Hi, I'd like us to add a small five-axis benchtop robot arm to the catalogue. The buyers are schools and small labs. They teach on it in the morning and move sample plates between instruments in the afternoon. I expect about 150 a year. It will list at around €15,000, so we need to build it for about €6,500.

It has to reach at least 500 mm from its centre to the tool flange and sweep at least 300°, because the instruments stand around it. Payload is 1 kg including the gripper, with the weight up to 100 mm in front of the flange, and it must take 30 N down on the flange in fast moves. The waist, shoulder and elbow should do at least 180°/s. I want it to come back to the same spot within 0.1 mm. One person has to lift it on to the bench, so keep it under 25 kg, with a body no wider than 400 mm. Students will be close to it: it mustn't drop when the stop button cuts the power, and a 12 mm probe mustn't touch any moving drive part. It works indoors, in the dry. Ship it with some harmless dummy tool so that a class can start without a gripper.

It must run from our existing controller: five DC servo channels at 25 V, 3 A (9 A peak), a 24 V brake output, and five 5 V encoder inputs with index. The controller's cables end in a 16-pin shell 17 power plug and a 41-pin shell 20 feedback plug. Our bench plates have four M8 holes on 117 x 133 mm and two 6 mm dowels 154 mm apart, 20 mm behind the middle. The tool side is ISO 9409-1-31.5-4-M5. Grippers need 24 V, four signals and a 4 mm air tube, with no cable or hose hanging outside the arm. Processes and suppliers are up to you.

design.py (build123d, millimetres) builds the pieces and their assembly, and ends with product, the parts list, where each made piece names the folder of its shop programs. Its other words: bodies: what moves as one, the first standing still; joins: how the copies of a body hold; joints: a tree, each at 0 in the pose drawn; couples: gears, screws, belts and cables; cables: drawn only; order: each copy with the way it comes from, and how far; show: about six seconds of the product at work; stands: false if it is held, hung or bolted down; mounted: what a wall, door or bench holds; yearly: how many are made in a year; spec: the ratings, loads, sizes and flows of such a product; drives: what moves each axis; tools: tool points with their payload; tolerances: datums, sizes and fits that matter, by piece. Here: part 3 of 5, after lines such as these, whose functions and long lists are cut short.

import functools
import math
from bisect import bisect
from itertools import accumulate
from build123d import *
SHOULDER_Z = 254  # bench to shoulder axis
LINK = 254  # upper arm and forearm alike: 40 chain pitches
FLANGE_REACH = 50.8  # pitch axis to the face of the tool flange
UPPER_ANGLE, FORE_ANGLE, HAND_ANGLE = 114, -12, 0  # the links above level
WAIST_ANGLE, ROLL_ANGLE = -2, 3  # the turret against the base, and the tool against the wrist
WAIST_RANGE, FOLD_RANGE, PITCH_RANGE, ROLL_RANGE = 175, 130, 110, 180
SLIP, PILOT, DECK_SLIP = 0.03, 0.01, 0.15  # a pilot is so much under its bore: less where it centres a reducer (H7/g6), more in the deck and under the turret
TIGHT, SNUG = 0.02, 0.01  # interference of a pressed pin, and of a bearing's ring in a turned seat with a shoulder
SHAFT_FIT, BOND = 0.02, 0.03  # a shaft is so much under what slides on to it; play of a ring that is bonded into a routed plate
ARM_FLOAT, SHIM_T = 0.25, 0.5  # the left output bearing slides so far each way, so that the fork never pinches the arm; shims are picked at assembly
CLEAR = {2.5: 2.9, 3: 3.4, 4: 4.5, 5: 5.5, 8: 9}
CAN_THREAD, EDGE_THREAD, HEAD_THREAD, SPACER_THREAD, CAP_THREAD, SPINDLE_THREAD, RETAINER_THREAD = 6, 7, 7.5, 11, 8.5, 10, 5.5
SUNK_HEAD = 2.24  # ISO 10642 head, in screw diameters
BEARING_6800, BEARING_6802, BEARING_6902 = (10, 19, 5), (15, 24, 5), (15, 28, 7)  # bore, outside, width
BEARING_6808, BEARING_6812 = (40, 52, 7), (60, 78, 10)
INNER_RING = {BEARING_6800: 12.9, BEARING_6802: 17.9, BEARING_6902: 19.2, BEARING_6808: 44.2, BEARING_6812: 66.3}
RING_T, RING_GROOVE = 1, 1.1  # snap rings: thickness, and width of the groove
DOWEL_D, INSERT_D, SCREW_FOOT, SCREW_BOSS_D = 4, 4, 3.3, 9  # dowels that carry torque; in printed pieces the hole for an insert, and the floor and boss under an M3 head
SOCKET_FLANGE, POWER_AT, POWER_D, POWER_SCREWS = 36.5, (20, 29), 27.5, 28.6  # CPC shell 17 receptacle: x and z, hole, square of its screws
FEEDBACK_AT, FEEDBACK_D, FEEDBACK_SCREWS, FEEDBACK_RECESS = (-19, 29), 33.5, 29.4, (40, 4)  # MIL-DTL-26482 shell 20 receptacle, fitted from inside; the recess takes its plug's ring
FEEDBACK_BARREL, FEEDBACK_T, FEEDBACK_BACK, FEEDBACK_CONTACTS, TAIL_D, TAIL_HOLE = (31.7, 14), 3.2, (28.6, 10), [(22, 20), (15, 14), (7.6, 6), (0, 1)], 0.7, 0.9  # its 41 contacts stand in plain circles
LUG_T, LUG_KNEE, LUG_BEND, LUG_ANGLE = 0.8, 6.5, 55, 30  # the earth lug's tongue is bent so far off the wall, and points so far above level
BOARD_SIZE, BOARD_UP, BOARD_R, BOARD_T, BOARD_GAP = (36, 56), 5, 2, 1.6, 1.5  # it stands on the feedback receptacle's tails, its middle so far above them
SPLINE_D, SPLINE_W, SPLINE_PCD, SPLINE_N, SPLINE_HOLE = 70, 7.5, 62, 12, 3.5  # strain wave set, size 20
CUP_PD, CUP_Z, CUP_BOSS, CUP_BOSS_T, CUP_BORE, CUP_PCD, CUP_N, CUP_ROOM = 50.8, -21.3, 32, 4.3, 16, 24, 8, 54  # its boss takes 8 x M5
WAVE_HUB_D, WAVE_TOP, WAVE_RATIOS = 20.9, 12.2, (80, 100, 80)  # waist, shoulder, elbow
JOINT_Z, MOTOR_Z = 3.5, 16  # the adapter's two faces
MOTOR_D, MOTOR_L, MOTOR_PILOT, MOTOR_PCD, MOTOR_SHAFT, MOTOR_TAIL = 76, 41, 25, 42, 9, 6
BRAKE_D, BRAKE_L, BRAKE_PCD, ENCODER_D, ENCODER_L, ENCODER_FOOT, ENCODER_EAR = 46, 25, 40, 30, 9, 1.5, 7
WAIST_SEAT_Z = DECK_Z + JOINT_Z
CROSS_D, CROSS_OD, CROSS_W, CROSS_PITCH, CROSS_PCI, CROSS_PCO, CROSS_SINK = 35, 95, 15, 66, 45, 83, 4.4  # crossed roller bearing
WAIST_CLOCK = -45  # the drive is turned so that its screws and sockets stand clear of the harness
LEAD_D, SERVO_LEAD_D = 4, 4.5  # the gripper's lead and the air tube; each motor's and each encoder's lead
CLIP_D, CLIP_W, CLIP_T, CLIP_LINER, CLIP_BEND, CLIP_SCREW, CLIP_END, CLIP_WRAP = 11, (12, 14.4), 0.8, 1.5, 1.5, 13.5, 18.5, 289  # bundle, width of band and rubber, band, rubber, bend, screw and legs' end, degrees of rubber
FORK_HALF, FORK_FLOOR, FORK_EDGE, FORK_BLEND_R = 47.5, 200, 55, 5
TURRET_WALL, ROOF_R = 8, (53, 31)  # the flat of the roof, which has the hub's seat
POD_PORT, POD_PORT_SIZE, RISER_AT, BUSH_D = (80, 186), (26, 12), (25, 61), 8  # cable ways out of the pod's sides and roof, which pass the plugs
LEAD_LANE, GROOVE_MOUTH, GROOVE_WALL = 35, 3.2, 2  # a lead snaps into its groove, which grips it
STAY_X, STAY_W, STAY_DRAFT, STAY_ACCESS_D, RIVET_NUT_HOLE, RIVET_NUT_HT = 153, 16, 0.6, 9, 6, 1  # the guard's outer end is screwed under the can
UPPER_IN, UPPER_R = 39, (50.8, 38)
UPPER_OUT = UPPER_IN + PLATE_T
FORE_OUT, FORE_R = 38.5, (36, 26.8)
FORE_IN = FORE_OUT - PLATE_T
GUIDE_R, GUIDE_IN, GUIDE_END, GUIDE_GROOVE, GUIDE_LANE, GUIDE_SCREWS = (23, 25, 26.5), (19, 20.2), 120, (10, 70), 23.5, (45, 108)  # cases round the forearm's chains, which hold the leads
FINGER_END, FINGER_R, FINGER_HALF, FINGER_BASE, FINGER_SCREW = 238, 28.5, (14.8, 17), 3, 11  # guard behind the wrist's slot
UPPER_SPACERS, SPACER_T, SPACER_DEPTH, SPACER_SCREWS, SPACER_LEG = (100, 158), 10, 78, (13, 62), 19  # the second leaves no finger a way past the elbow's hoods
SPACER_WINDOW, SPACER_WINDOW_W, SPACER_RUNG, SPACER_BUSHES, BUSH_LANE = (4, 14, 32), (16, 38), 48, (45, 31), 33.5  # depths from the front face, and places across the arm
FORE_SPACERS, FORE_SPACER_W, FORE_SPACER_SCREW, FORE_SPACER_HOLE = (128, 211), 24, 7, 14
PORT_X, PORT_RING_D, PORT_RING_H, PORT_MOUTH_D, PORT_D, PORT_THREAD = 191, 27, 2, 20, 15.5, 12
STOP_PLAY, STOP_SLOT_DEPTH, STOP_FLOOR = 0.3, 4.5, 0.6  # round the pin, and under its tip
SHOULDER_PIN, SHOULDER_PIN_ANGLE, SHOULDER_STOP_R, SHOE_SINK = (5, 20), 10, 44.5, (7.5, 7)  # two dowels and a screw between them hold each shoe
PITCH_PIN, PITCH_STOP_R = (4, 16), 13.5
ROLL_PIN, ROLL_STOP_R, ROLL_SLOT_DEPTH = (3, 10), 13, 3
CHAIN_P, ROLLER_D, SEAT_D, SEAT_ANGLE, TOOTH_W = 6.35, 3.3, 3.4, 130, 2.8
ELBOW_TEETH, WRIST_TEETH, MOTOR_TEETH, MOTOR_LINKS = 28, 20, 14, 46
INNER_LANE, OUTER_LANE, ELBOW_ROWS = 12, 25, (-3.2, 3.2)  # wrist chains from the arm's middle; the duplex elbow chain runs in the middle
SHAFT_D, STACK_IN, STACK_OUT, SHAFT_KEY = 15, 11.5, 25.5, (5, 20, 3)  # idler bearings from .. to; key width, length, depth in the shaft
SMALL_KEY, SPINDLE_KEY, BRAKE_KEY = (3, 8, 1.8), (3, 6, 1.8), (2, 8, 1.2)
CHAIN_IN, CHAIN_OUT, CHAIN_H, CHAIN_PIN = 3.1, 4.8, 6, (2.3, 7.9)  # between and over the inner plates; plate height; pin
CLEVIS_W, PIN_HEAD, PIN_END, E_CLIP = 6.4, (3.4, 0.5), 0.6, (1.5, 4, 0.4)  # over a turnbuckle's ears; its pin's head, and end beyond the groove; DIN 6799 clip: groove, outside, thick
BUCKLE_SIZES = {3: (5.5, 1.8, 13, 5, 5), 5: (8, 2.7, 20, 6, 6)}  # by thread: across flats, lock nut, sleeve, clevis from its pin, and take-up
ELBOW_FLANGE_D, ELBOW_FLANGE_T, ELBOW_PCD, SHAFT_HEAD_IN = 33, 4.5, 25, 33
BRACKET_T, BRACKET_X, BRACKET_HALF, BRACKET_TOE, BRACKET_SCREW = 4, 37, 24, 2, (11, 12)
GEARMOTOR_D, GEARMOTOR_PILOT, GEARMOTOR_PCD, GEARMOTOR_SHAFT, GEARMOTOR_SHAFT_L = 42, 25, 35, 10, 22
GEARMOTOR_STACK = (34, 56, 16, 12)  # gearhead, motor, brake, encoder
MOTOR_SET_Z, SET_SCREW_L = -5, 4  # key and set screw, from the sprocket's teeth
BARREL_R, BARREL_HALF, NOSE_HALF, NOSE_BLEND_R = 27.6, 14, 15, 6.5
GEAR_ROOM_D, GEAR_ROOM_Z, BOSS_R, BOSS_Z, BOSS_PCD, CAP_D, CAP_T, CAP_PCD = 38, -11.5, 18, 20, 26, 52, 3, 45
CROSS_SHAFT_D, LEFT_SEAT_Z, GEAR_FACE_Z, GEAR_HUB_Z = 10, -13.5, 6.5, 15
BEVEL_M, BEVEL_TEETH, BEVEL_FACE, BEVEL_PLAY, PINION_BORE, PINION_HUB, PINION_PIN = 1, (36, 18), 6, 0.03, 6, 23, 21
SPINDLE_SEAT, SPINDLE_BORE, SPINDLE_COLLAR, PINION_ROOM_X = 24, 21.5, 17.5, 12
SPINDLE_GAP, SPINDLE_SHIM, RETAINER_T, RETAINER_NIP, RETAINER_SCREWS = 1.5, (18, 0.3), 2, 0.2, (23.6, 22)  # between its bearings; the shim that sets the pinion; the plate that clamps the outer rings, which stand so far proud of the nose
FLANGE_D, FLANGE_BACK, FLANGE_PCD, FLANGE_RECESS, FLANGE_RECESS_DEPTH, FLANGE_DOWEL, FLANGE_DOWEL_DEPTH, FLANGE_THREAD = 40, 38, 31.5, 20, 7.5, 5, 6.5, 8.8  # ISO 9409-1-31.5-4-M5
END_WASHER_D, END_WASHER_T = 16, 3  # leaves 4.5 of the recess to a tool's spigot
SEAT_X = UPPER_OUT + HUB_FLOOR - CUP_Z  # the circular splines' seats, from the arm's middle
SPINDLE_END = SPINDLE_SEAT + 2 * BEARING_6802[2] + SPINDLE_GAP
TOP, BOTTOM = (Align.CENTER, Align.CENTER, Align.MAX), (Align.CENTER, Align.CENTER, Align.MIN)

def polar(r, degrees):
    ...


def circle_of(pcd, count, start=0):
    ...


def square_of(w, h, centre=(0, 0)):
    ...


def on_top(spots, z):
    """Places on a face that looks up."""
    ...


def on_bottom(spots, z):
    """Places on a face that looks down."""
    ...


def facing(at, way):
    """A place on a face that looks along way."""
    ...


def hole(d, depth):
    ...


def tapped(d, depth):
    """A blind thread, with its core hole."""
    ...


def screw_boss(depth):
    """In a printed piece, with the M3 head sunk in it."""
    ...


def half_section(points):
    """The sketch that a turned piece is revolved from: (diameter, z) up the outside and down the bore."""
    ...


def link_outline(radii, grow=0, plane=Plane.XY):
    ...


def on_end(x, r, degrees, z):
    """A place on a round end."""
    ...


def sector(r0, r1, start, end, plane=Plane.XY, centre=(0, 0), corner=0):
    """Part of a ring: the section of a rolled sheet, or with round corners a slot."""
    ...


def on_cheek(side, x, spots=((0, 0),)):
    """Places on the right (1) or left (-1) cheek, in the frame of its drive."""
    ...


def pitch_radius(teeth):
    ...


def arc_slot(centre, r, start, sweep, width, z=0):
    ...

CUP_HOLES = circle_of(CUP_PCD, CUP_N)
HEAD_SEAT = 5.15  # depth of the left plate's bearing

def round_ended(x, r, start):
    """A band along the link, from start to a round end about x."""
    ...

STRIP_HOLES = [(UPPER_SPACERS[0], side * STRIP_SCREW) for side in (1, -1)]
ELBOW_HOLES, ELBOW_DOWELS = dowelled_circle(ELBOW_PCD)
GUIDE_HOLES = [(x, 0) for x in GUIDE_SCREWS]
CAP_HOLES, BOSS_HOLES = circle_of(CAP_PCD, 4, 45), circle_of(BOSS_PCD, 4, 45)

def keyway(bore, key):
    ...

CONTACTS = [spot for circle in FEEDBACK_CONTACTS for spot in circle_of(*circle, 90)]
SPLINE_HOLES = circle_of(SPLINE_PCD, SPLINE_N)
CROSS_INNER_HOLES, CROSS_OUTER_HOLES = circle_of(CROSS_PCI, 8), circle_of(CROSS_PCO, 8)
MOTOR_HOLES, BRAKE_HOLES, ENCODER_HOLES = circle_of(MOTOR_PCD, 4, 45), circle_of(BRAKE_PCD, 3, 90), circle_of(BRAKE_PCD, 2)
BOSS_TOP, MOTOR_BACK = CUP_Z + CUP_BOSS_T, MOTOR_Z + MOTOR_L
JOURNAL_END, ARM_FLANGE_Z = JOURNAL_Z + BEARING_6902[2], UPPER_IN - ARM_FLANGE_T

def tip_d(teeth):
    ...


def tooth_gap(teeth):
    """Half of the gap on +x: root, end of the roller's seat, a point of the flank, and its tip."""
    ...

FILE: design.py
def cut_teeth(teeth, *rows):
    root, start, middle, end = tooth_gap(teeth)
    other = lambda p: Vector(p.X, -p.Y)
    with BuildSketch() as gap:
        with BuildLine():
            ThreePointArc(other(start), root, start)
            ThreePointArc(start, middle, end)
            ThreePointArc(other(start), other(middle), other(end))
            Polyline(end, end * 1.1, other(end) * 1.1, other(end))
        make_face()
    for z in rows:
        with BuildSketch(Plane.XY.offset(z)) as gaps:
            with PolarLocations(0, teeth):
                add(gap.sketch)
        extrude(gaps.sketch, TOOTH_W / 2, both=True, mode=Mode.SUBTRACT)


def tooth_row(teeth, z, below, above):
    """The rim that a row of teeth is cut from, between hubs of two diameters."""
    return [(below, z - TOOTH_W / 2), (tip_d(teeth), z - TOOTH_W / 2, 0.5), (tip_d(teeth), z + TOOTH_W / 2, 0.5), (above, z + TOOTH_W / 2)]


def key_slot(d, key, z):
    """The key's seat on the shaft's +x side."""
    with BuildSketch(Plane.YZ.offset(d / 2 - key[2])) as slot:
        with Locations((0, z)):
            SlotOverall(key[1], key[0], rotation=90)
    extrude(slot.sketch, key[0], mode=Mode.SUBTRACT)


ELBOW_WEB_D = 48
ELBOW_SPROCKET_PROFILE = [(SHAFT_D, -STACK_IN, 0.3), (24, -STACK_IN, 0.5), *tooth_row(ELBOW_TEETH, ELBOW_ROWS[0], 24, ELBOW_WEB_D), *tooth_row(ELBOW_TEETH, ELBOW_ROWS[1], ELBOW_WEB_D, 24), (24, STACK_IN, 0.5), (SHAFT_D, STACK_IN, 0.3)]


def make_elbow_sprocket():
    """The drive's peak of 28 N m pulls 990 N here; the duplex chain may carry 1080, and breaks at 7000."""
    with BuildPart() as sprocket:
        revolve(half_section(ELBOW_SPROCKET_PROFILE), Axis.Z)
        cut_teeth(ELBOW_TEETH, *ELBOW_ROWS)
        keyway(SHAFT_D, SHAFT_KEY)
    return sprocket.part


IDLER_HUB, IDLER_ENDS = 33, (INNER_LANE - TOOTH_W / 2, OUTER_LANE + TOOTH_W / 2)
IDLER_PROFILE = [*tooth_row(WRIST_TEETH, INNER_LANE, 25.5, IDLER_HUB), *tooth_row(WRIST_TEETH, OUTER_LANE, IDLER_HUB, IDLER_HUB)[:-1], (BEARING_6902[1] - SNUG, IDLER_ENDS[1], 0.4), (BEARING_6902[1] - SNUG, STACK_IN), (25.5, STACK_IN)]


def make_double_idler():
    with BuildPart() as idler:
        revolve(half_section(IDLER_PROFILE), Axis.Z)
        cut_teeth(WRIST_TEETH, INNER_LANE, OUTER_LANE)
    return idler.part


MOTOR_HUB_D, MOTOR_HUB_END = 20, -9.5
MOTOR_SPROCKET_PROFILE = [(GEARMOTOR_SHAFT, MOTOR_HUB_END, 0.3), (MOTOR_HUB_D, MOTOR_HUB_END, 0.5), *tooth_row(MOTOR_TEETH, 0, MOTOR_HUB_D, MOTOR_HUB_D)[:-1], (GEARMOTOR_SHAFT, TOOTH_W / 2, 0.3)]


def make_motor_sprocket():
    with BuildPart() as sprocket:
        revolve(half_section(MOTOR_SPROCKET_PROFILE), Axis.Z)
        cut_teeth(MOTOR_TEETH, 0)
        keyway(GEARMOTOR_SHAFT, SMALL_KEY)
        with Locations(on_end(0, MOTOR_HUB_D / 2, 0, MOTOR_SET_Z)):
            hole(4, MOTOR_HUB_D / 2)
    return sprocket.part


PITCH_SPROCKET_FACE, PITCH_STOP_AT = -OUTER_LANE - TOOTH_W / 2, (PITCH_STOP_R, 0)
PITCH_SPROCKET_PROFILE = [*tooth_row(WRIST_TEETH, -OUTER_LANE, 14, IDLER_HUB), (IDLER_HUB, -BOSS_Z, 0.3), (BEARING_6800[1] - SLIP, -BOSS_Z), (BEARING_6800[1] - SLIP, LEFT_SEAT_Z - BEARING_6800[2], 0.3), (14, LEFT_SEAT_Z - BEARING_6800[2])]


def make_pitch_sprocket():
    with BuildPart() as sprocket:
        revolve(half_section(PITCH_SPROCKET_PROFILE), Axis.Z)
        cut_teeth(WRIST_TEETH, -OUTER_LANE)
        with Locations(*on_top(BOSS_HOLES, -BOSS_Z)):
            hole(CLEAR[3], -BOSS_Z - PITCH_SPROCKET_FACE)
        with Locations((*PITCH_STOP_AT, -BOSS_Z)):
            hole(PITCH_PIN[0] - TIGHT, -BOSS_Z - PITCH_SPROCKET_FACE)
    return sprocket.part


CAP_SEAT_Z = GEAR_HUB_Z + SHIM_T + BEARING_6800[2]
ROLL_HUB_Z, ROLL_STOP_AT = CAP_SEAT_Z + 1.5, (-ROLL_STOP_R, 0)
ROLL_SLOT = ((0, 0), ROLL_STOP_R, 180 - (ROLL_RANGE + ROLL_ANGLE) * BEVEL_TEETH[1] / BEVEL_TEETH[0], 2 * ROLL_RANGE * BEVEL_TEETH[1] / BEVEL_TEETH[0], ROLL_PIN[0] + 2 * STOP_PLAY)
ROLL_SPROCKET_PROFILE = [(CROSS_SHAFT_D, CAP_SEAT_Z, 0.3), (15, CAP_SEAT_Z, 0.3), (15, ROLL_HUB_Z), (IDLER_HUB, ROLL_HUB_Z, 0.3), *tooth_row(WRIST_TEETH, OUTER_LANE, IDLER_HUB, 20), (20, FORE_IN - 1, 0.3), (15, FORE_IN - 1),
                         (15, FORE_IN, 0.3), (CROSS_SHAFT_D, FORE_IN, 0.3)]


def make_roll_sprocket():
    with BuildPart() as sprocket:
        revolve(half_section(ROLL_SPROCKET_PROFILE), Axis.Z)
        cut_teeth(WRIST_TEETH, OUTER_LANE)
        keyway(CROSS_SHAFT_D, SMALL_KEY)
        extrude(arc_slot(*ROLL_SLOT, ROLL_HUB_Z), ROLL_SLOT_DEPTH, dir=(0, 0, 1), mode=Mode.SUBTRACT)
    return sprocket.part


RING_GROOVE_D, STACK_D, SHAFT_END = 14.3, SHAFT_D - SHAFT_FIT, JOURNAL_END + 1  # DIN 471, 15 x 1
HEAD_RACE_Z, HEAD_FACE = BEARING_6808[2] - UPPER_IN - HEAD_SEAT, ARM_FLOAT - UPPER_OUT
SHOULDER_SHAFT_PROFILE = [(CUP_BORE, HEAD_FACE, 0.3), (BEARING_6808[0] + SNUG, HEAD_FACE, 0.5), (BEARING_6808[0] + SNUG, HEAD_RACE_Z), (44, HEAD_RACE_Z), (44, -SHAFT_HEAD_IN, 0.3), (19, -SHAFT_HEAD_IN), (19, -STACK_OUT, 0.3), (STACK_D, -STACK_OUT),
                          (STACK_D, SHAFT_END, 0.5), (0, SHAFT_END), (0, HEAD_FACE + 2.5), (CUP_BORE, HEAD_FACE + 2.5)]
ELBOW_END = UPPER_IN + BEARING_6802[2]
ELBOW_SHAFT_PROFILE = [(0, -ELBOW_END), (STACK_D, -ELBOW_END, 0.5), (STACK_D, -FORE_IN), (ELBOW_FLANGE_D, -FORE_IN, 0.3), (ELBOW_FLANGE_D, ELBOW_FLANGE_T - FORE_IN, 0.3), (19, ELBOW_FLANGE_T - FORE_IN), (19, -STACK_OUT, 0.3),
                       (STACK_D, -STACK_OUT), (STACK_D, ELBOW_END, 0.5), (0, ELBOW_END)]


def stack_shaft(profile):
    """A shaft that carries an elbow sprocket between two idlers."""
    with BuildPart() as shaft:
        revolve(half_section(profile), Axis.Z)
        revolve(half_section([(RING_GROOVE_D, STACK_OUT), (20, STACK_OUT), (20, STACK_OUT + RING_GROOVE), (RING_GROOVE_D, STACK_OUT + RING_GROOVE)]), Axis.Z, mode=Mode.SUBTRACT)
        key_slot(SHAFT_D, SHAFT_KEY, 0)
    return shaft.part


def make_shoulder_shaft():
    with BuildPart() as shaft:
        add(stack_shaft(SHOULDER_SHAFT_PROFILE))
        with Locations(*on_bottom(CUP_HOLES, HEAD_FACE)):
            tapped(5, HEAD_THREAD)
    return shaft.part


def make_elbow_shaft():
    with BuildPart() as shaft:
        add(stack_shaft(ELBOW_SHAFT_PROFILE))
        with Locations(*on_bottom(ELBOW_HOLES, -FORE_IN)):
            hole(3, ELBOW_FLANGE_T)
        with Locations(*on_bottom(ELBOW_DOWELS, -FORE_IN)):
            hole(DOWEL_D - TIGHT, ELBOW_FLANGE_T)
    return shaft.part


CROSS_END, CROSS_SEAT_D, COLLAR_D, COLLAR_END = FORE_IN + BEARING_6800[2], CROSS_SHAFT_D - SHAFT_FIT, 12.6, GEAR_FACE_Z - SHIM_T
CROSS_KEYS = ((GEAR_FACE_Z + GEAR_HUB_Z) / 2, OUTER_LANE + 1)
CROSS_SHAFT_PROFILE = [(0, -CROSS_END), (CROSS_SEAT_D, -CROSS_END, 0.5), (CROSS_SEAT_D, LEFT_SEAT_Z), (COLLAR_D, LEFT_SEAT_Z), (COLLAR_D, COLLAR_END), (CROSS_SEAT_D, COLLAR_END), (CROSS_SEAT_D, CROSS_END, 0.5), (0, CROSS_END)]


def make_cross_shaft():
    with BuildPart() as shaft:
        revolve(half_section(CROSS_SHAFT_PROFILE), Axis.Z)
        for z in CROSS_KEYS:
            key_slot(CROSS_SHAFT_D, SMALL_KEY, z)
    return shaft.part


SLEEVE_PROFILE = [(10.1, SHIM_T - FORE_IN), (COLLAR_D, SHIM_T - FORE_IN, 0.3), (COLLAR_D, LEFT_SEAT_Z - BEARING_6800[2], 0.3), (10.1, LEFT_SEAT_Z - BEARING_6800[2])]


def make_wrist_sleeve():
    with BuildPart() as sleeve:
        revolve(half_section(SLEEVE_PROFILE), Axis.Z)
    return sleeve.part


SPINDLE_START, SPINDLE_TIP, SPINDLE_PIN_D = 13, FLANGE_REACH - FLANGE_RECESS_DEPTH - 0.3, 2
SPINDLE_KEY_Z, COLLAR_FACE = SPINDLE_END + SPINDLE_KEY[1] / 2 + 0.2, SPINDLE_SEAT - SPINDLE_SHIM[1]
SPINDLE_PROFILE = [(0, SPINDLE_START), (PINION_BORE, SPINDLE_START, 0.4), (PINION_BORE, PINION_HUB), (SPINDLE_COLLAR, PINION_HUB), (SPINDLE_COLLAR, COLLAR_FACE), (BEARING_6802[0], COLLAR_FACE), (BEARING_6802[0], SPINDLE_END - 0.4, 0.4),
                   (CROSS_SEAT_D, SPINDLE_END - 0.4), (CROSS_SEAT_D, SPINDLE_TIP, 0.4), (0, SPINDLE_TIP)]


def make_roll_spindle():
    """It runs in a matched pair of angular contact bearings, back to back, whose lines of contact stand 15.6 apart. The flange's screw clamps their inner rings, and so preloads them.
    30 N at a 100 mm gripper put 250 N on one of them, and the bevel's peak 420 N; each bears 1300."""
    with BuildPart() as spindle:
        revolve(half_section(SPINDLE_PROFILE), Axis.Z)
        key_slot(CROSS_SHAFT_D, SPINDLE_KEY, SPINDLE_KEY_Z)
        with Locations((0, 0, SPINDLE_TIP)):
            tapped(4, SPINDLE_THREAD)
        with Locations(on_end(0, PINION_BORE / 2, 0, PINION_PIN)):
            hole(SPINDLE_PIN_D - TIGHT, PINION_BORE)
    return spindle.part


INNER_SPACER, OUTER_SPACER = (BEARING_6802[0] + 0.05, SPINDLE_COLLAR), (SPINDLE_BORE, BEARING_6802[1] - 0.05)  # bore and outside; the two are ground together, to one width


def spacer_profile(size, stock=0):
    return [(size[0], -stock), (size[1], -stock), (size[1], SPINDLE_GAP + stock), (size[0], SPINDLE_GAP + stock)]


def make_inner_spacer():
    with BuildPart() as spacer:
        revolve(half_section(spacer_profile(INNER_SPACER)), Axis.Z)
    return spacer.part


def make_outer_spacer():
    with BuildPart() as spacer:
        revolve(half_section(spacer_profile(OUTER_SPACER)), Axis.Z)
    return spacer.part


CAP_PROFILE = [(BEARING_6800[1] - SNUG, BARREL_HALF - 2, 0.4), (GEAR_ROOM_D - SLIP, BARREL_HALF - 2, 0.4), (GEAR_ROOM_D - SLIP, BARREL_HALF), (CAP_D, BARREL_HALF), (CAP_D, BARREL_HALF + CAP_T, 0.5), (IDLER_HUB, BARREL_HALF + CAP_T),
               (IDLER_HUB, CAP_SEAT_Z + 1, 0.5), (BEARING_6800[1] - 3, CAP_SEAT_Z + 1), (BEARING_6800[1] - 3, CAP_SEAT_Z), (BEARING_6800[1] - SNUG, CAP_SEAT_Z)]


def make_wrist_cap():
    with BuildPart() as cap:
        revolve(half_section(CAP_PROFILE), Axis.Z)
        with Locations(*on_top(CAP_HOLES, BARREL_HALF + CAP_T)):
            hole(CLEAR[3], CAP_T)
        with Locations((*ROLL_STOP_AT, CAP_SEAT_Z + 1)):
            hole(ROLL_PIN[0] - TIGHT, CAP_SEAT_Z + 3 - BARREL_HALF)
    return cap.part


# ================================================================ spacers and brackets
SPACER_CORNER_R = 4
SIDE_THREADS = [facing((depth, side * UPPER_IN, SPACER_T / 2), (0, side, 0)) for depth in SPACER_SCREWS for side in (1, -1)]
STRIP_THREADS = [facing((0, y, SPACER_T / 2), (-1, 0, 0)) for _, y in STRIP_HOLES]
FORE_SPACER_THREADS = [facing((side * FORE_IN, y, 0), (side, 0, 0)) for y in (FORE_SPACER_SCREW, -FORE_SPACER_SCREW) for side in (1, -1)]
BUSH_HOLES, FINGER_HOLES = [(depth, side * BUSH_LANE) for depth in SPACER_BUSHES for side in (1, -1)], [(side * FINGER_SCREW, 0) for side in (1, -1)]


def upper_spacer_outline():
    """x runs back from the front face, y across the arm; the chains pass through the window and behind the rung."""
    (front, middle, back), (narrow, wide) = SPACER_WINDOW, SPACER_WINDOW_W
    half = [(front, -narrow / 2), (middle, -wide / 2), (back, -wide / 2)]
    with BuildSketch() as window:
        Polygon(*half, *[(x, -y) for x, y in half[::-1]], align=None)
        fillet(vertices(), SPACER_CORNER_R)
    with BuildSketch() as sketch:
        Rectangle(SPACER_DEPTH, 2 * UPPER_IN, align=(Align.MIN, Align.CENTER))
        add(window.sketch, mode=Mode.SUBTRACT)
        with Locations((SPACER_RUNG, 0)):
            RectangleRounded(SPACER_DEPTH, 2 * (UPPER_IN - SPACER_LEG), SPACER_CORNER_R, align=(Align.MIN, Align.CENTER), mode=Mode.SUBTRACT)
    return sketch.sketch


def make_upper_spacer():
    """The gripper's lead and the air tube are held in the rear holes of the first spacer and the front holes of the second."""
    with BuildPart() as spacer:
        extrude(upper_spacer_outline(), SPACER_T)
        with Locations(*on_top(BUSH_HOLES, SPACER_T)):
            hole(BUSH_D, SPACER_T)
        with Locations(*SIDE_THREADS):
            tapped(4, SPACER_THREAD)
        with Locations(*STRIP_THREADS):
            hole(3, SPACER_WINDOW[1])
    return spacer.part


def make_forearm_spacer():
    """z runs along the forearm, x across it; the gripper's lead and the air tube pass through the rear one, the front one takes the finger guard."""
    with BuildPart() as spacer:
        Box(2 * FORE_IN, FORE_SPACER_W, SPACER_T)
        Hole(FORE_SPACER_HOLE / 2)
        with Locations(*FORE_SPACER_THREADS):
            tapped(4, SPACER_THREAD)
        with Locations(*on_top(FINGER_HOLES, SPACER_T / 2)):
            hole(3, SPACER_T)
    return spacer.part


FINGER_START = FORE_SPACERS[1] + SPACER_T / 2
FINGER_SCREWS = [facing((FINGER_START + FINGER_BASE, 0, z), (1, 0, 0)) for z, _ in FINGER_HOLES]


def make_finger_guard():
    """Walls in the slot that the wrist swings in, so that no finger gets through it to the chains."""
    with BuildPart() as guard:
        with BuildSketch():
            add(link_outline(FORE_R, -0.5))
            with Locations((FINGER_START, 0)):
                Rectangle(FINGER_END - FINGER_START, 2 * FORE_R[0], align=(Align.MIN, Align.CENTER), mode=Mode.INTERSECT)
            with Locations((LINK, 0)):
                Circle(FINGER_R, mode=Mode.SUBTRACT)
        extrude(amount=FINGER_HALF[1], both=True)
        with Locations((FINGER_START + FINGER_BASE, 0)):
            Box(LINK - FINGER_START, 2 * FORE_R[0], 2 * FINGER_HALF[0], align=(Align.MIN, Align.CENTER, Align.CENTER), mode=Mode.SUBTRACT)
        with Locations(*FINGER_SCREWS):
            hole(CLEAR[3], FINGER_BASE)
    return guard.part


def make_cable_guide():
    """Stands on a forearm plate's inner face and shuts in that side's chain; the lead is held outside it, in the lower of its two grooves."""
    (bore, inside, outside), (high, under), (start, end) = GUIDE_R, (FORE_IN - z for z in GUIDE_IN), GUIDE_GROOVE
    grooves = [((start + end) / 2, side * (outside + LEAD_D / 2)) for side in (1, -1)]
    with BuildPart() as guide:
        with BuildSketch():
            add(round_ended(0, outside, GUIDE_END))
            with Locations(((start + end) / 2, 0)):
                RectangleRounded(end - start, 2 * (outside + LEAD_D + GROOVE_WALL), 1)
        extrude(amount=high)
        extrude(round_ended(0, inside, GUIDE_END), under, dir=(0, 0, 1), mode=Mode.SUBTRACT)
        Cylinder(bore, high, align=BOTTOM, mode=Mode.SUBTRACT)
        with Locations(*on_top(grooves, FORE_IN - GUIDE_LANE)):
            Box(end - start, LEAD_D, LEAD_D, mode=Mode.SUBTRACT)
            Box(end - start, GROOVE_MOUTH, high, align=BOTTOM, mode=Mode.SUBTRACT)
        with Locations(*on_top(GUIDE_HOLES, high)):
            screw_boss(high)
    return guide.part


GEARMOTOR_HOLES, BRACKET_BORE = circle_of(GEARMOTOR_PCD, 4, 45), GEARMOTOR_PILOT + 0.3
BRACKET_DROP, BRACKET_FOOT, BRACKET_SLOT = SHOULDER_Z - FORK_FLOOR, BRACKET_X - BRACKET_TOE, 4  # the slots tension the motor's chain


def make_motor_bracket():
    """z is the motor's axis, with its face on z = 0; the foot lies below, at -y."""
    with BuildPart() as bracket:
        with BuildSketch(Plane.YZ):
            with BuildLine():
                Polyline((BRACKET_HALF, 0), (-BRACKET_DROP, 0), (-BRACKET_DROP, -BRACKET_FOOT), (BRACKET_T - BRACKET_DROP, -BRACKET_FOOT), (BRACKET_T - BRACKET_DROP, -BRACKET_T), (BRACKET_HALF, -BRACKET_T), close=True)
            make_face()
            fillet(vertices().sort_by_distance((BRACKET_T - BRACKET_DROP, -BRACKET_T))[0], BRACKET_T)
            fillet(vertices().sort_by_distance((-BRACKET_DROP, 0))[0], 2 * BRACKET_T)
        extrude(amount=BRACKET_HALF, both=True)
        with BuildSketch():
            Circle(BRACKET_HALF)
            Rectangle(2 * BRACKET_HALF, BRACKET_DROP, align=(Align.CENTER, Align.MAX))
        extrude(amount=-BRACKET_FOOT, mode=Mode.INTERSECT)
        hole(BRACKET_BORE, BRACKET_T)
        with Locations(*GEARMOTOR_HOLES):
            hole(CLEAR[3], BRACKET_T)
        with BuildSketch(Plane.XZ.offset(BRACKET_DROP)):
            with Locations(*[(side * BRACKET_SCREW[1], BRACKET_SCREW[0] - BRACKET_X) for side in (1, -1)]):
                SlotCenterToCenter(BRACKET_SLOT, CLEAR[5])
        extrude(amount=-BRACKET_T, mode=Mode.SUBTRACT)
    return bracket.part


# ================================================================ bought: fasteners and bearings
def turned(profile):
    with BuildPart() as part:
        revolve(half_section(profile), Axis.Z)
    return part.part


def ring(bore, outside, z0, z1):
    return turned([(bore, z0), (outside, z0), (outside, z1), (bore, z1)])


def screw(head, d, length, key, top, deep):
    with BuildPart() as part:
        revolve(half_section([(0, -length), (d, -length, 0.12 * d), *head, (0, top)]), Axis.Z)
        with BuildSketch(Plane.XY.offset(top)):
            RegularPolygon(key / 2, 6, major_radius=False)
        extrude(amount=-deep, mode=Mode.SUBTRACT)
    return part.part


@functools.cache
def cap_screw(d, length):  # ISO 4762
    head, key = {3: (5.5, 2.5), 4: (7, 3), 5: (8.5, 4)}[d]
    return screw([(d, 0), (head, 0), (head, d, 0.08 * d)], d, length, key, d, 0.55 * d)


@functools.cache
def button_screw(d, length):  # ISO 7380
    head, high = 1.9 * d, 0.55 * d
    return screw([(d, 0), (head, 0), (head, 0.15 * high), (0.92 * head, 0.42 * high), (0.74 * head, 0.76 * high), (0.46 * head, high)], d, length, {3: 2, 4: 2.5, 5: 3}[d], high, 0.6 * high)


@functools.cache
def sunk_screw(d, length):  # ISO 10642
    return screw([(d, (1 - SUNK_HEAD) * d / 2), (SUNK_HEAD * d, 0)], d, length, {2.5: 1.5, 3: 2, 4: 2.5, 5: 3}[d], 0, 0.44 * d)


def make_set_screw():  # ISO 4026, M4
    return screw([(4, 0)], 4, SET_SCREW_L, 2, 0, 2)


def dowel(d, length):  # ISO 2338 and ISO 8734
    return turned([(0, 0), (d, 0, 0.1 * d), (d, length, 0.1 * d), (0, length)])


def make_shoulder_stop_pin():  # DIN 7979: its thread takes a puller, so that the arm comes out of the fork
    d, length = SHOULDER_PIN
    return turned([(0, 0), (d, 0, 0.1 * d), (d, length, 0.1 * d), (3, length), (3, length - 5), (0, length - 7)])


def make_flange_washer():
    return turned([(CLEAR[4], 0), (END_WASHER_D, 0), (END_WASHER_D, END_WASHER_T, 0.5), (4 * SUNK_HEAD, END_WASHER_T), (CLEAR[4], END_WASHER_T - (4 * SUNK_HEAD - CLEAR[4]) / 2)])


def make_rivet_nut():
    return turned([(4, -10), (5.9, -10, 0.4), (5.9, 0), (9, 0), (9, RIVET_NUT_HT), (4.3, RIVET_NUT_HT), (4.3, -5.5), (4, -5.5)])


def parallel_key(size):
    """DIN 6885 A, on the +x side of a shaft: x = 0 is the slot's floor."""
    with BuildPart() as part:
        with BuildSketch(Plane.YZ):
            SlotOverall(size[1], size[0], rotation=90)
        extrude(amount=size[0])
    return part.part


def keyed(d, size, z):
    return Pos(d / 2 - size[2], 0, z)


def snap_ring(bore, outside, gap):
    with BuildPart() as part:
        extrude(sector(bore / 2, outside / 2, gap / 2, 360 - gap / 2), RING_T, dir=(0, 0, 1))
    return part.part


@functools.cache
def inner_ring(size):
    return turned([(size[0], 0, 0.3), (INNER_RING[size], 0), (INNER_RING[size], size[2]), (size[0], size[2], 0.3)])


@functools.cache
def outer_ring(size):
    """With the balls and both seals, which lie a little under the faces."""
    _, outside, width = size
    bore, lip = INNER_RING[size] + 0.1, outside - 2.8
    return turned([(bore, 0.2), (lip, 0.2), (lip, 0), (outside, 0, 0.3), (outside, width, 0.3), (lip, width), (lip, width - 0.2), (bore, width - 0.2)])


CROSS_RIDGE = 4.2


def make_waist_bearing_outer_ring():
    d, mid = CROSS_PITCH + 0.5, CROSS_W / 2
    with BuildPart() as part:
        revolve(half_section([(d, 0), (CROSS_OD, 0, 0.75), (CROSS_OD, CROSS_W, 0.75), (d, CROSS_W), (d, mid + CROSS_RIDGE), (d + 2 * CROSS_RIDGE, mid), (d, mid - CROSS_RIDGE)]), Axis.Z)
        with Locations(*on_top(CROSS_OUTER_HOLES, CROSS_W)):
            hole(CLEAR[4], CROSS_W)
            hole(8, CROSS_SINK)
    return part.part


def make_waist_bearing_inner_ring():
    d, mid = CROSS_PITCH - 0.5, CROSS_W / 2
    with BuildPart() as part:
        revolve(half_section([(CROSS_D, 0, 0.75), (d, 0), (d, mid - CROSS_RIDGE), (CROSS_PITCH, mid - CROSS_RIDGE), (CROSS_PITCH + 2 * CROSS_RIDGE, mid), (CROSS_PITCH, mid + CROSS_RIDGE), (d, mid + CROSS_RIDGE), (d, CROSS_W), (CROSS_D, CROSS_W, 0.75)]), Axis.Z)
        with Locations(*on_top(CROSS_INNER_HOLES, CROSS_W)):
            hole(4, CROSS_W)
    return part.part


def make_drive_seal():
    with BuildPart() as seal:
        Torus((SPLINE_D + 1.5) / 2, 0.75)
    return seal.part


# ================================================================ bought: reducers, motors, brakes, encoders
def make_circular_spline():
    with BuildPart() as spline:
        revolve(half_section([(CUP_PD + 0.1, 0), (SPLINE_D, 0, 0.7), (SPLINE_D, SPLINE_W, 0.7), (CUP_PD + 0.1, SPLINE_W)]), Axis.Z)
        with Locations(*on_top(SPLINE_HOLES, SPLINE_W)):
            hole(SPLINE_HOLE, SPLINE_W)
    return spline.part


def make_flexspline():
    teeth, outside, inside = CUP_PD - 0.4, CUP_PD - 1, CUP_PD - 2.2
    with BuildPart() as cup:
        revolve(half_section([(CUP_BORE, CUP_Z), (CUP_BOSS, CUP_Z), (CUP_BOSS, CUP_Z + 0.3), (outside, CUP_Z + 0.3, 2.1), (outside, -0.6), (teeth, 0), (teeth, SPLINE_W), (inside, SPLINE_W), (inside, CUP_Z + 0.9, 1.8),
                              (CUP_BOSS, CUP_Z + 0.9), (CUP_BOSS, BOSS_TOP), (CUP_BORE, BOSS_TOP, 0.3)]), Axis.Z)
        with Locations(*on_top(CUP_HOLES, BOSS_TOP)):
            hole(CLEAR[5], CUP_BOSS_T)
    return cup.part


def make_wave_generator():
    balls, top, middle = 0.82 * CUP_PD, SPLINE_W - 0.3, SPLINE_W / 2
    with BuildPart() as plug:
        revolve(half_section([(MOTOR_SHAFT, 0), (CUP_PD - 2.5, 0), (CUP_PD - 2.5, top), (balls + 2.8, top), (balls + 2.8, middle), (balls - 2.8, middle), (balls - 2.8, top), (WAVE_HUB_D, top), (WAVE_HUB_D, WAVE_TOP), (MOTOR_SHAFT, WAVE_TOP)]), Axis.Z)
        with Locations(*on_top(circle_of(balls, 23), middle)):
            Sphere(1.8)
        keyway(MOTOR_SHAFT, SMALL_KEY)
    return plug.part


MOTOR_JOURNAL, POWER_PLUG, SIGNAL_PLUG = 12, (12, 11.4, 10), (12, 6, 8)  # the power plug has 2 x 2 contacts of 13 A at 4.2 pitch
MOTOR_SOCKET, ENCODER_SOCKET = (0, -43.2, MOTOR_BACK - 11), (0, -22, 5)  # their mouths


def plug_socket(size):
    """A keyed socket for a latching plug, with its mouth on z = 0."""
    w, h, deep = size
    with BuildPart() as part:
        Box(w, h, deep, align=TOP)
        Box(w - 2, h - 1.6, deep - 2, align=TOP, mode=Mode.SUBTRACT)
        with Locations((w / 2 - 1, 0)):
            Box(1, 2, deep - 2, align=TOP, mode=Mode.SUBTRACT)
    return part.part


def make_servo_motor():
    """Steel case with its magnets and end bells; the brake rubs on its rear face."""
    front, rear = MOTOR_JOURNAL + 0.1, MOTOR_TAIL + 0.1
    with BuildPart() as case:
        revolve(half_section([(front, MOTOR_Z - 2), (MOTOR_PILOT, MOTOR_Z - 2, 0.4), (MOTOR_PILOT, MOTOR_Z), (MOTOR_D, MOTOR_Z, 1), (MOTOR_D, MOTOR_BACK, 1), (rear, MOTOR_BACK), (rear, MOTOR_BACK - 10), (55, MOTOR_BACK - 10),
                              (55, MOTOR_Z + 7), (front, MOTOR_Z + 7)]), Axis.Z)
        with Locations(Location(MOTOR_SOCKET, (180, 0, 0))):
            add(plug_socket(POWER_PLUG))
        with Locations(*on_bottom(MOTOR_HOLES, MOTOR_Z)):
            hole(4, 6.5)
        with Locations(*on_top(BRAKE_HOLES + ENCODER_HOLES, MOTOR_BACK)):
            hole(3, 9.5)
    return case.part


def armature(brake):
    """With a brake, the rear shaft is longer and keyed."""
    end = MOTOR_BACK + brake + ENCODER_L - 2
    with BuildPart() as rotor:
        revolve(half_section([(0, 0.5), (MOTOR_SHAFT, 0.5, 0.4), (MOTOR_SHAFT, WAVE_TOP), (MOTOR_JOURNAL, WAVE_TOP), (MOTOR_JOURNAL, MOTOR_Z + 7.1), (20, MOTOR_Z + 7.1), (20, MOTOR_Z + 8.5), (54, MOTOR_Z + 8.5), (54, MOTOR_BACK - 15),
                              (22, MOTOR_BACK - 15), (22, MOTOR_BACK - 10.1), (MOTOR_TAIL, MOTOR_BACK - 10.1), (MOTOR_TAIL, end, 0.4), (0, end)]), Axis.Z)
        key_slot(MOTOR_SHAFT, SMALL_KEY, WAVE_TOP / 2)
        with Locations(*on_bottom([(0, 0)], 0.5)):
            hole(4, 10.5)
        if brake:
            key_slot(MOTOR_TAIL, BRAKE_KEY, BRAKE_KEY_Z)
    return rotor.part


BRAKE_KEY_Z, BRAKE_DISC, BRAKE_HUB = MOTOR_BACK + 0.5 + BRAKE_KEY[1] / 2, 4, 10.5


def make_brake():
    """Coil body, armature plate and spacer sleeves, drawn released."""
    with BuildPart() as body:
        revolve(half_section([(BRAKE_HUB + 1, BRAKE_DISC), (BRAKE_D - 1, BRAKE_DISC), (BRAKE_D - 1, BRAKE_DISC + 2.6), (BRAKE_D, BRAKE_DISC + 2.6), (BRAKE_D, BRAKE_L, 0.5), (BRAKE_HUB + 1, BRAKE_L)]), Axis.Z)
        with Locations(*BRAKE_HOLES):
            Cylinder(2.5, BRAKE_DISC, align=BOTTOM)
        with Locations(*on_top(BRAKE_HOLES, BRAKE_L)):
            hole(3.2, BRAKE_L)
        with Locations(*on_top(ENCODER_HOLES, BRAKE_L)):
            hole(3, 6)
    return body.part


def make_brake_disc():
    with BuildPart() as disc:
        revolve(half_section([(MOTOR_TAIL, 0.05), (33, 0.05), (33, BRAKE_DISC - 0.05), (BRAKE_HUB, BRAKE_DISC - 0.05), (BRAKE_HUB, 8), (MOTOR_TAIL, 8)]), Axis.Z)
        keyway(MOTOR_TAIL, BRAKE_KEY)
    return disc.part


def make_encoder():
    """Its two ears lie between the brake's screws."""
    with BuildPart() as case:
        with BuildSketch():
            Circle(ENCODER_D / 2)
            SlotCenterToCenter(BRAKE_PCD, ENCODER_EAR)
            Circle(MOTOR_TAIL / 2 + 1, mode=Mode.SUBTRACT)
        extrude(amount=ENCODER_FOOT)
        revolve(half_section([(ENCODER_D, ENCODER_FOOT), (ENCODER_D, ENCODER_L, 1), (0, ENCODER_L), (0, ENCODER_L - 1.2), (ENCODER_D - 2.4, ENCODER_L - 1.2), (ENCODER_D - 2.4, ENCODER_FOOT)]), Axis.Z)
        with Locations(Location(ENCODER_SOCKET, (90, 0, 0))):
            add(plug_socket(SIGNAL_PLUG))
        with Locations(*on_top(ENCODER_HOLES, ENCODER_FOOT)):
            hole(3.2, ENCODER_FOOT)
    return case.part


def make_encoder_disc():
    bore = MOTOR_TAIL - TIGHT  # a push-on hub
    return turned([(bore, 2), (11, 2), (11, 4.5), (25, 4.5), (25, 5), (11, 5), (11, ENCODER_L - 2), (bore, ENCODER_L - 2)])

GEARMOTOR_L, GEARMOTOR_SOCKETS = sum(GEARMOTOR_STACK), [(0, -29, 70), (0, -21.5, 112)]


def make_wrist_gearmotor():
    gearhead, motor, brake, _ = accumulate(GEARMOTOR_STACK)
    bore = GEARMOTOR_SHAFT + 0.1
    with BuildPart() as case:
        revolve(half_section([(bore, -2), (GEARMOTOR_PILOT, -2, 0.4), (GEARMOTOR_PILOT, 0), (GEARMOTOR_D, 0, 0.5), (GEARMOTOR_D, gearhead, 0.5), (40, gearhead), (40, motor, 0.5), (37, motor), (37, brake, 0.5), (ENCODER_D, brake),
                              (ENCODER_D, GEARMOTOR_L, 1), (0, GEARMOTOR_L), (0, 20), (18, 20), (18, 12), (bore, 12)]), Axis.Z)
        for mouth, size in zip(GEARMOTOR_SOCKETS, (POWER_PLUG, SIGNAL_PLUG)):
            with Locations(Location(mouth, (90, 0, 0))):
                add(plug_socket(size))
        with Locations(*on_bottom(GEARMOTOR_HOLES, 0)):
            hole(3, 8)
    return case.part


def make_gearmotor_shaft():
    with BuildPart() as shaft:
        revolve(half_section([(0, -GEARMOTOR_SHAFT_L), (GEARMOTOR_SHAFT, -GEARMOTOR_SHAFT_L, 0.4), (GEARMOTOR_SHAFT, 12.1), (17, 12.1), (17, 19.9), (0, 19.9)]), Axis.Z)
        key_slot(GEARMOTOR_SHAFT, SMALL_KEY, OUTER_LANE - BRACKET_X + MOTOR_SET_Z)
    return shaft.part


# ================================================================ bought: chains and bevel gears
def chain_pins(n1, n2, span, phase):
    """Round the far sprocket, back along the inner run, round the near one and out along the outer run; the first gap of each sprocket stands at phase."""
    lean = math.degrees(math.asin((pitch_radius(n1) - pitch_radius(n2)) / span))
    wraps = []
    for teeth, x, start, end in ((n2, span, lean - 90, 90 - lean), (n1, 0, 90 - lean, 270 + lean)):
        first, last = (round((a - phase) * teeth / 360) for a in (start, end))
        wraps.append([Vector(x, 0) + Vector(polar(pitch_radius(teeth), phase + 360 * k / teeth)) for k in range(first, last + 1)])
    pins = []
    for wrap, following in (wraps, wraps[::-1]):
        count = round((following[0] - wrap[-1]).length / CHAIN_P)
        pins += wrap + [wrap[-1] + (following[0] - wrap[-1]) * k / count for k in range(1, count)]
    return pins


def chain_links(n1, n2, span, phase, buckle):
    """The places of the links, and of the turnbuckle that stands for some of them in the outer run."""
    pins, (gap, shift) = chain_pins(n1, n2, span, phase), buckle
    first = len(pins) - round(span / CHAIN_P / 2) - gap // 2 + shift
    pins = pins[first:] + pins[:first]
    links = [Location((p + q) / 2, (0, 0, math.degrees(math.atan2(q.Y - p.Y, q.X - p.X)))) for p, q in zip(pins, pins[1:] + pins[:1])]
    return links[gap:], links[gap // 2]


def chain(n1, n2, span, phase, buckle=(0, 0), rows=(0,)):
    """Where it takes a turnbuckle, it ends in two inner links."""
    links, middle = chain_links(n1, n2, span, phase, buckle)
    wide = CHAIN_PIN[1] + rows[-1] - rows[0]
    with BuildPart() as inner:
        with BuildSketch():
            SlotCenterToCenter(CHAIN_P, CHAIN_H)
        extrude(amount=CHAIN_OUT / 2, both=True)
        Box(3 * CHAIN_P, 2 * CHAIN_H, CHAIN_IN, mode=Mode.SUBTRACT)
        with GridLocations(CHAIN_P, 0, 2, 1):
            Cylinder(ROLLER_D / 2, CHAIN_IN)
    with BuildPart() as outer:
        with BuildSketch(*[Plane.XY.offset(z + side * (CHAIN_OUT + 0.9) / 2) for z in rows for side in (1, -1)]):
            SlotCenterToCenter(CHAIN_P, CHAIN_H - 0.8)
        extrude(amount=0.38, both=True)
        with GridLocations(CHAIN_P, 0, 2, 1):
            Cylinder(CHAIN_PIN[0] / 2, wide)
    with BuildPart() as loop:
        add([inner.part.moved(place * Pos(0, 0, z)) for place in links[::2] for z in rows] + [outer.part.moved(place) for place in links[1::2]])
        if buckle[0]:
            with Locations(middle), GridLocations(buckle[0] * CHAIN_P, 0, 2, 1):
                Cylinder(CHAIN_PIN[0] / 2 + SHAFT_FIT, wide, mode=Mode.SUBTRACT)
    return loop.part


def turnbuckle(d, pitches, rows=(0,)):
    """Two clevises on left and right hand studs, a sleeve and two lock nuts."""
    flats, nut, sleeve, clevis, take_up = BUCKLE_SIZES[d]
    length, spread, ear = pitches * CHAIN_P, rows[-1] - rows[0], (CHAIN_H - 0.8) / 2
    with BuildPart() as part:
        with BuildSketch():
            SlotCenterToCenter(length, 2 * ear)
        extrude(amount=(CLEVIS_W + spread) / 2, both=True)
        Box(length - 2 * clevis, CHAIN_H, 2 * (CHAIN_OUT + spread), mode=Mode.SUBTRACT)
        with Locations(*[(side * length / 2, 0, z) for side in (1, -1) for z in rows]):
            Box(CHAIN_H + 0.6, CHAIN_H, CHAIN_OUT + 0.1, mode=Mode.SUBTRACT)
        with GridLocations(length, 0, 2, 1):
            Cylinder(CHAIN_PIN[0] / 2 + SHAFT_FIT, CHAIN_PIN[1] + spread, mode=Mode.SUBTRACT)
        Cylinder(d / 2, length - 2 * clevis, rotation=(0, 90, 0))
        for x, high, turn in ((0, sleeve, 0), *[(side * (sleeve + nut) / 2, nut, 20) for side in (1, -1)]):
            with BuildSketch(Plane.YZ.offset(x)):
                RegularPolygon(flats / 2, 6, major_radius=False, rotation=30 + turn)
            extrude(amount=high / 2, both=True)
        Cylinder(d / 2, take_up, rotation=(0, 90, 0), mode=Mode.SUBTRACT)
        Cylinder(d / 4, 2 * flats, rotation=(90, 0, 0), mode=Mode.SUBTRACT)  # the studs' ends are seen through it
    return part.part


def clip_depth(rows=(0,)):
    """From a clevis's middle to the far flank of its pin's groove."""
    return (CLEVIS_W + rows[-1] - rows[0]) / 2 + E_CLIP[2] + 0.1


def chain_pin(rows=(0,)):
    """A connecting pin: it slides by hand through a clevis and the chain's last bush, and a clip holds it."""
    (head, high), d, under, groove = PIN_HEAD, CHAIN_PIN[0], (CLEVIS_W + rows[-1] - rows[0]) / 2, -clip_depth(rows)
    flank = groove + E_CLIP[2] + 0.05
    return turned([(0, groove - PIN_END), (d, groove - PIN_END, 0.2), (d, groove), (E_CLIP[0], groove), (E_CLIP[0], flank), (d, flank), (d, under), (head, under), (head, under + high, 0.15), (0, under + high)])


def make_pin_clip():  # DIN 6799
    groove, outside, thick = E_CLIP
    with BuildPart() as clip:
        with BuildSketch():
            Circle(outside / 2)
            Circle(groove / 2, mode=Mode.SUBTRACT)
            Rectangle(outside, 0.85 * groove, align=(Align.MIN, Align.CENTER), mode=Mode.SUBTRACT)
        extrude(amount=thick)
    return clip.part


def bevel_gear(teeth, mates, hub, phase):
    """Straight teeth, 20 degrees; the cones' apex is the origin. hub: the profile from the teeth's back round the bore to their front."""
    cone, length = math.atan2(teeth, mates), BEVEL_M * math.hypot(teeth, mates) / 2
    r, z, toe = BEVEL_M * teeth / 2, BEVEL_M * mates / 2, 1 - BEVEL_FACE / length
    heel = lambda h, scale=1: (2 * scale * (r + h * math.cos(cone)), scale * (z - h * math.sin(cone)))
    spur, involute = r / math.cos(cone), lambda a: math.tan(a) - a
    base, side = spur * math.cos(math.radians(20)), []
    for h in (-1.25, -0.6, 0, 0.55, 1.15):
        half = (math.pi * BEVEL_M / 2 + BEVEL_PLAY / 2) / (2 * spur) - involute(math.radians(20)) + involute(math.acos(min(base / (spur + h * BEVEL_M), 1)))
        d, high = heel(h * BEVEL_M)
        side.append(Vector(*polar(d / 2, math.degrees(half / math.cos(cone))), high))
    gap = side + [Vector(p.X, -p.Y, p.Z) for p in side[::-1]]
    across = Plane(side[2], z_dir=(math.sin(cone), 0, math.cos(cone)))
    flat = [p * (across.origin.dot(across.z_dir) / p.dot(across.z_dir)) for p in gap]
    cutter = Solid.make_loft([Wire.make_polygon([p * scale for p in flat]) for scale in (toe - 0.03, 1.03)], ruled=True)
    with BuildPart() as gear:
        revolve(half_section([heel(-1.6 * BEVEL_M, toe), heel(BEVEL_M, toe), heel(BEVEL_M), heel(-2.2 * BEVEL_M), *hub]), Axis.Z)
        add([cutter.rotate(Axis.Z, phase + 360 * k / teeth) for k in range(teeth)], mode=Mode.SUBTRACT)
    return gear.part


def make_bevel_gear():
    """The mesh is set dry, by the shim behind this gear and the one on the spindle's collar; the shim before the gear then takes up the end play."""
    with BuildPart() as gear:
        add(bevel_gear(*BEVEL_TEETH, [(16, 11), (16, GEAR_HUB_Z, 0.3), (CROSS_SHAFT_D, GEAR_HUB_Z), (CROSS_SHAFT_D, GEAR_FACE_Z, 0.3), (16, GEAR_FACE_Z), (16, 7.3)], 0))
        keyway(CROSS_SHAFT_D, SMALL_KEY)
    return gear.part


def make_bevel_pinion():
    with BuildPart() as pinion:
        add(bevel_gear(*BEVEL_TEETH[::-1], [(14, PINION_HUB, 0.3), (PINION_BORE, PINION_HUB, 0.3), (PINION_BORE, SPINDLE_START)], -ROLL_ANGLE))
        with Locations(on_end(0, 7, 0, PINION_PIN)):
            hole(SPINDLE_PIN_D, 14)
    return pinion.part


# ================================================================ bought: connectors
def make_power_receptacle():
    """Circular plastic connector, shell 17, with a square flange; z points out of the base."""
    with BuildPart() as shell:
        with BuildSketch():
            RectangleRounded(SOCKET_FLANGE, SOCKET_FLANGE, 3)
            with GridLocations(POWER_SCREWS, POWER_SCREWS, 2, 2):
                Circle(1.6, mode=Mode.SUBTRACT)
        extrude(amount=SOCKET_T)
        revolve(half_section([(0, -SOCKET_BACK), (POWER_D - 0.5, -SOCKET_BACK, 1), (POWER_D - 0.5, 14, 0.7), (22, 14), (22, 3), (0, 3)]), Axis.Z)
        with Locations((0, 11, 3)):
            Box(2, 2, 10, align=BOTTOM)
        with Locations(*on_top(circle_of(14, 11) + circle_of(6, 5), 3)):
            Cylinder(0.8, 7, align=BOTTOM)
    return shell.part


FEEDBACK_NUTS = square_of(FEEDBACK_SCREWS, FEEDBACK_SCREWS)


def make_feedback_receptacle():
    """Metal bayonet receptacle with nuts in its flange and tails for a board; z = 0 lies on the wall's inner face."""
    (barrel, length), (body, back) = FEEDBACK_BARREL, FEEDBACK_BACK
    with BuildPart() as shell:
        with BuildSketch():
            RectangleRounded(SOCKET_FLANGE, SOCKET_FLANGE, 3)
            with Locations(*FEEDBACK_NUTS):
                Circle(1.5, mode=Mode.SUBTRACT)
        extrude(amount=-FEEDBACK_T)
        revolve(half_section([(0, -back), (body, -back, 0.5), (body, 0), (barrel, 0), (barrel, length, 0.5), (body - 1, length), (body - 1, 3), (0, 3)]), Axis.Z)
        with Locations(*[on_end(0, barrel / 2, a, length - 3) for a in (90, 210, 330)]):
            Cylinder(1, 1.6)
        with Locations((0, body / 2 - 0.5, 3)):
            Box(2.4, 2, length - 4, align=BOTTOM)
        with Locations(*on_top(CONTACTS, 3)):
            Cylinder(0.5, 6, align=BOTTOM)
        with Locations(*on_bottom(CONTACTS, -back)):
            Cylinder(TAIL_D / 2, BOARD_GAP + BOARD_T + 1.2, align=BOTTOM)
    return shell.part


CLIP_AXIS, CLIP_LEGS = CLIP_D / 2 + CLIP_LINER + CLIP_T, 2 * CLIP_T + 0.2  # the bundle's middle and the upper leg's top, over the flat


def make_clip_band():
    """z = 0 lies on the flat; the bundle runs along y, and the screw stands at +x."""
    r, bend, upper = CLIP_AXIS - CLIP_T / 2, CLIP_BEND + CLIP_T / 2, CLIP_LEGS - CLIP_T / 2
    fall = math.degrees(math.asin((CLIP_AXIS - upper - bend) / (r + bend)))
    heel = polar(r + bend, fall)[0]
    with BuildPart() as band:
        with BuildLine(Plane.XZ) as path:
            Line((CLIP_END, CLIP_T / 2), (0, CLIP_T / 2))
            CenterArc((0, CLIP_AXIS), r, -90, -270 - fall)
            CenterArc((heel, upper + bend), bend, 180 - fall, 90 + fall)
            Line((heel, upper), (CLIP_END, upper))
        with BuildSketch(Plane((CLIP_END, 0, CLIP_T / 2), x_dir=(0, 1, 0), z_dir=(-1, 0, 0))):
            Rectangle(CLIP_W[0], CLIP_T)
        sweep(path=path.line)
        with Locations((CLIP_SCREW, 0, CLIP_LEGS)):
            hole(5.3, CLIP_LEGS)
        fillet(band.edges().filter_by(Axis.Z).group_by(Axis.X)[-1], 0.4 * CLIP_W[0])
    return band.part


def make_clip_liner():
    """A rubber channel over the band's edges; the screw presses its lips flat on the face below."""
    band, wide = CLIP_W
    with BuildPart() as liner:
        with BuildSketch(Plane.YZ) as channel:
            with Locations((0, CLIP_LINER / 2)):
                Rectangle(wide, 2 * CLIP_T + CLIP_LINER)
            with Locations((0, CLIP_T / 2)):
                Rectangle(band + 0.1, CLIP_T + 0.1, mode=Mode.SUBTRACT)
            with Locations((0, -0.5)):
                Rectangle(band - 4, 1.2, mode=Mode.SUBTRACT)
        extrude(amount=CLIP_D / 2 - 0.1)
        revolve(channel.sketch, Axis((0, 0, CLIP_AXIS), (0, 1, 0)), CLIP_WRAP)
        split(bisect_by=Plane.XY)
    return liner.part


SOCKET_T, SOCKET_BACK, PORT_BACK, PORT_HEAD = 2.4, 17, 14, 3


def make_gripper_socket():
    with BuildPart() as socket:
        revolve(half_section([(0, -PORT_BACK), (PORT_THREAD, -PORT_BACK, 0.6), (PORT_THREAD, 0), (15, 0), (15, PORT_HEAD, 0.4), (11.5, PORT_HEAD), (11.5, 0.5), (0, 0.5)]), Axis.Z)
        with Locations(*on_top(circle_of(7.6, 9) + circle_of(3, 3, 90), 0.5)):
            hole(1.1, 4)
        with Locations((0, 0, -PORT_BACK)):  # the lead's 2 x 3 plug, which passes the holes of its bushes
            Box(6.2, 4, 5, align=BOTTOM, mode=Mode.SUBTRACT)
    return socket.part


def make_air_bulkhead():
    return turned([(4, -PORT_BACK), (PORT_THREAD, -PORT_BACK, 0.6), (PORT_THREAD, 0), (15, 0), (15, PORT_HEAD, 0.4), (8, PORT_HEAD), (8, PORT_HEAD + 1), (10, PORT_HEAD + 1), (10, PORT_HEAD + 2), (4, PORT_HEAD + 2)])


def cable_bush(d, bore, wall=SPACER_T):
    """For a hole of that diameter, with a barb behind the wall; it is slit, and opens to go over a lead."""
    with BuildPart() as bush:
        revolve(half_section([(bore, -wall - 1.5), (d - 0.6, -wall - 1.5), (d + 0.6, -wall), (d, -wall), (d, 0), (d + 2, 0), (d + 2, 1.5, 0.5), (bore, 1.5, 0.8)]), Axis.Z)
        Box(d, 0.4, 4 * wall, align=(Align.MIN, Align.CENTER, Align.CENTER), mode=Mode.SUBTRACT)
    return bush.part


def make_pod_grommet():
    length, width = POD_PORT_SIZE
    with BuildPart() as grommet:
        for grow, amount in ((0.4, -TURRET_WALL), (3, 1.5)):
            with BuildSketch():
                SlotOverall(length + grow, width + grow)
            extrude(amount=amount)
        with BuildSketch():
            SlotOverall(length - 3, width - 3)
            Rectangle(0.4, width, align=(Align.CENTER, Align.MIN))  # it is slit, and goes in after the plugs have passed
        extrude(amount=TURRET_WALL, both=True, mode=Mode.SUBTRACT)
    return grommet.part


def make_earth_terminal():
    bent = Plane(Pos(LUG_KNEE, 0, LUG_T) * Rot(0, -LUG_BEND, 0) * up(-LUG_T))
    with BuildPart() as terminal:
        with BuildSketch():
            Circle(4.25)
            Rectangle(LUG_KNEE, 3.4, align=(Align.MIN, Align.CENTER))
            Circle(2.15, mode=Mode.SUBTRACT)
        extrude(amount=LUG_T)
        revolve(terminal.faces().sort_by(Axis.X)[-1], Axis((LUG_KNEE, 0, LUG_T), (0, -1, 0)), LUG_BEND)
        with BuildSketch(bent):
            Rectangle(3.2, 3.4, align=(Align.MIN, Align.CENTER))
        extrude(amount=LUG_T)
        with BuildSketch(Plane(bent.location * Plane.YZ.offset(3).location)):
            with Locations((0, 2)):
                Circle(2.45)
                Circle(1.2, mode=Mode.SUBTRACT)
        extrude(amount=10.5)
    return terminal.part


# ================================================================ where everything stands
def link_frame(at, degrees):
    return Plane(at, x_dir=(0, *polar(1, 180 - degrees)), z_dir=(1, 0, 0)).location


def up(z):
    return Pos(0, 0, z)


def each(frames, places):
    return [frame * place for frame in frames for place in places]


FLIP, SIDES = Rot(180, 0, 0), (1, -1)
BASE = Rot(0, 0, -WAIST_ANGLE)
SHOULDER, UPPER, INPUT = (link_frame((0, 0, SHOULDER_Z), a) for a in (180, UPPER_ANGLE, FORE_ANGLE))  # the elbow's drive shaft turns as the forearm does
ELBOW, FORE = (link_frame((UPPER * Pos(LINK, 0)).position, a) for a in (180, FORE_ANGLE))
HAND = link_frame((FORE * Pos(LINK, 0)).position, HAND_ANGLE)
NOSE = HAND * Plane.YZ.location
TOOL = NOSE * Rot(0, 0, ROLL_ANGLE)
DRIVES = [BASE * up(WAIST_SEAT_Z) * Rot(0, 0, WAIST_CLOCK) * FLIP, *on_cheek(1, SEAT_X), *on_cheek(-1, SEAT_X)]  # waist, shoulder, elbow
OUTPUTS = [up(WAIST_SEAT_Z) * FLIP, UPPER * up(SEAT_X), INPUT * FLIP * up(SEAT_X - ARM_FLOAT)]
CHEEKS, BRAKES = DRIVES[1:], each(DRIVES[1:], [up(MOTOR_BACK)])
ENCODERS = [DRIVES[0] * up(MOTOR_BACK), *each(BRAKES, [up(BRAKE_L)])]
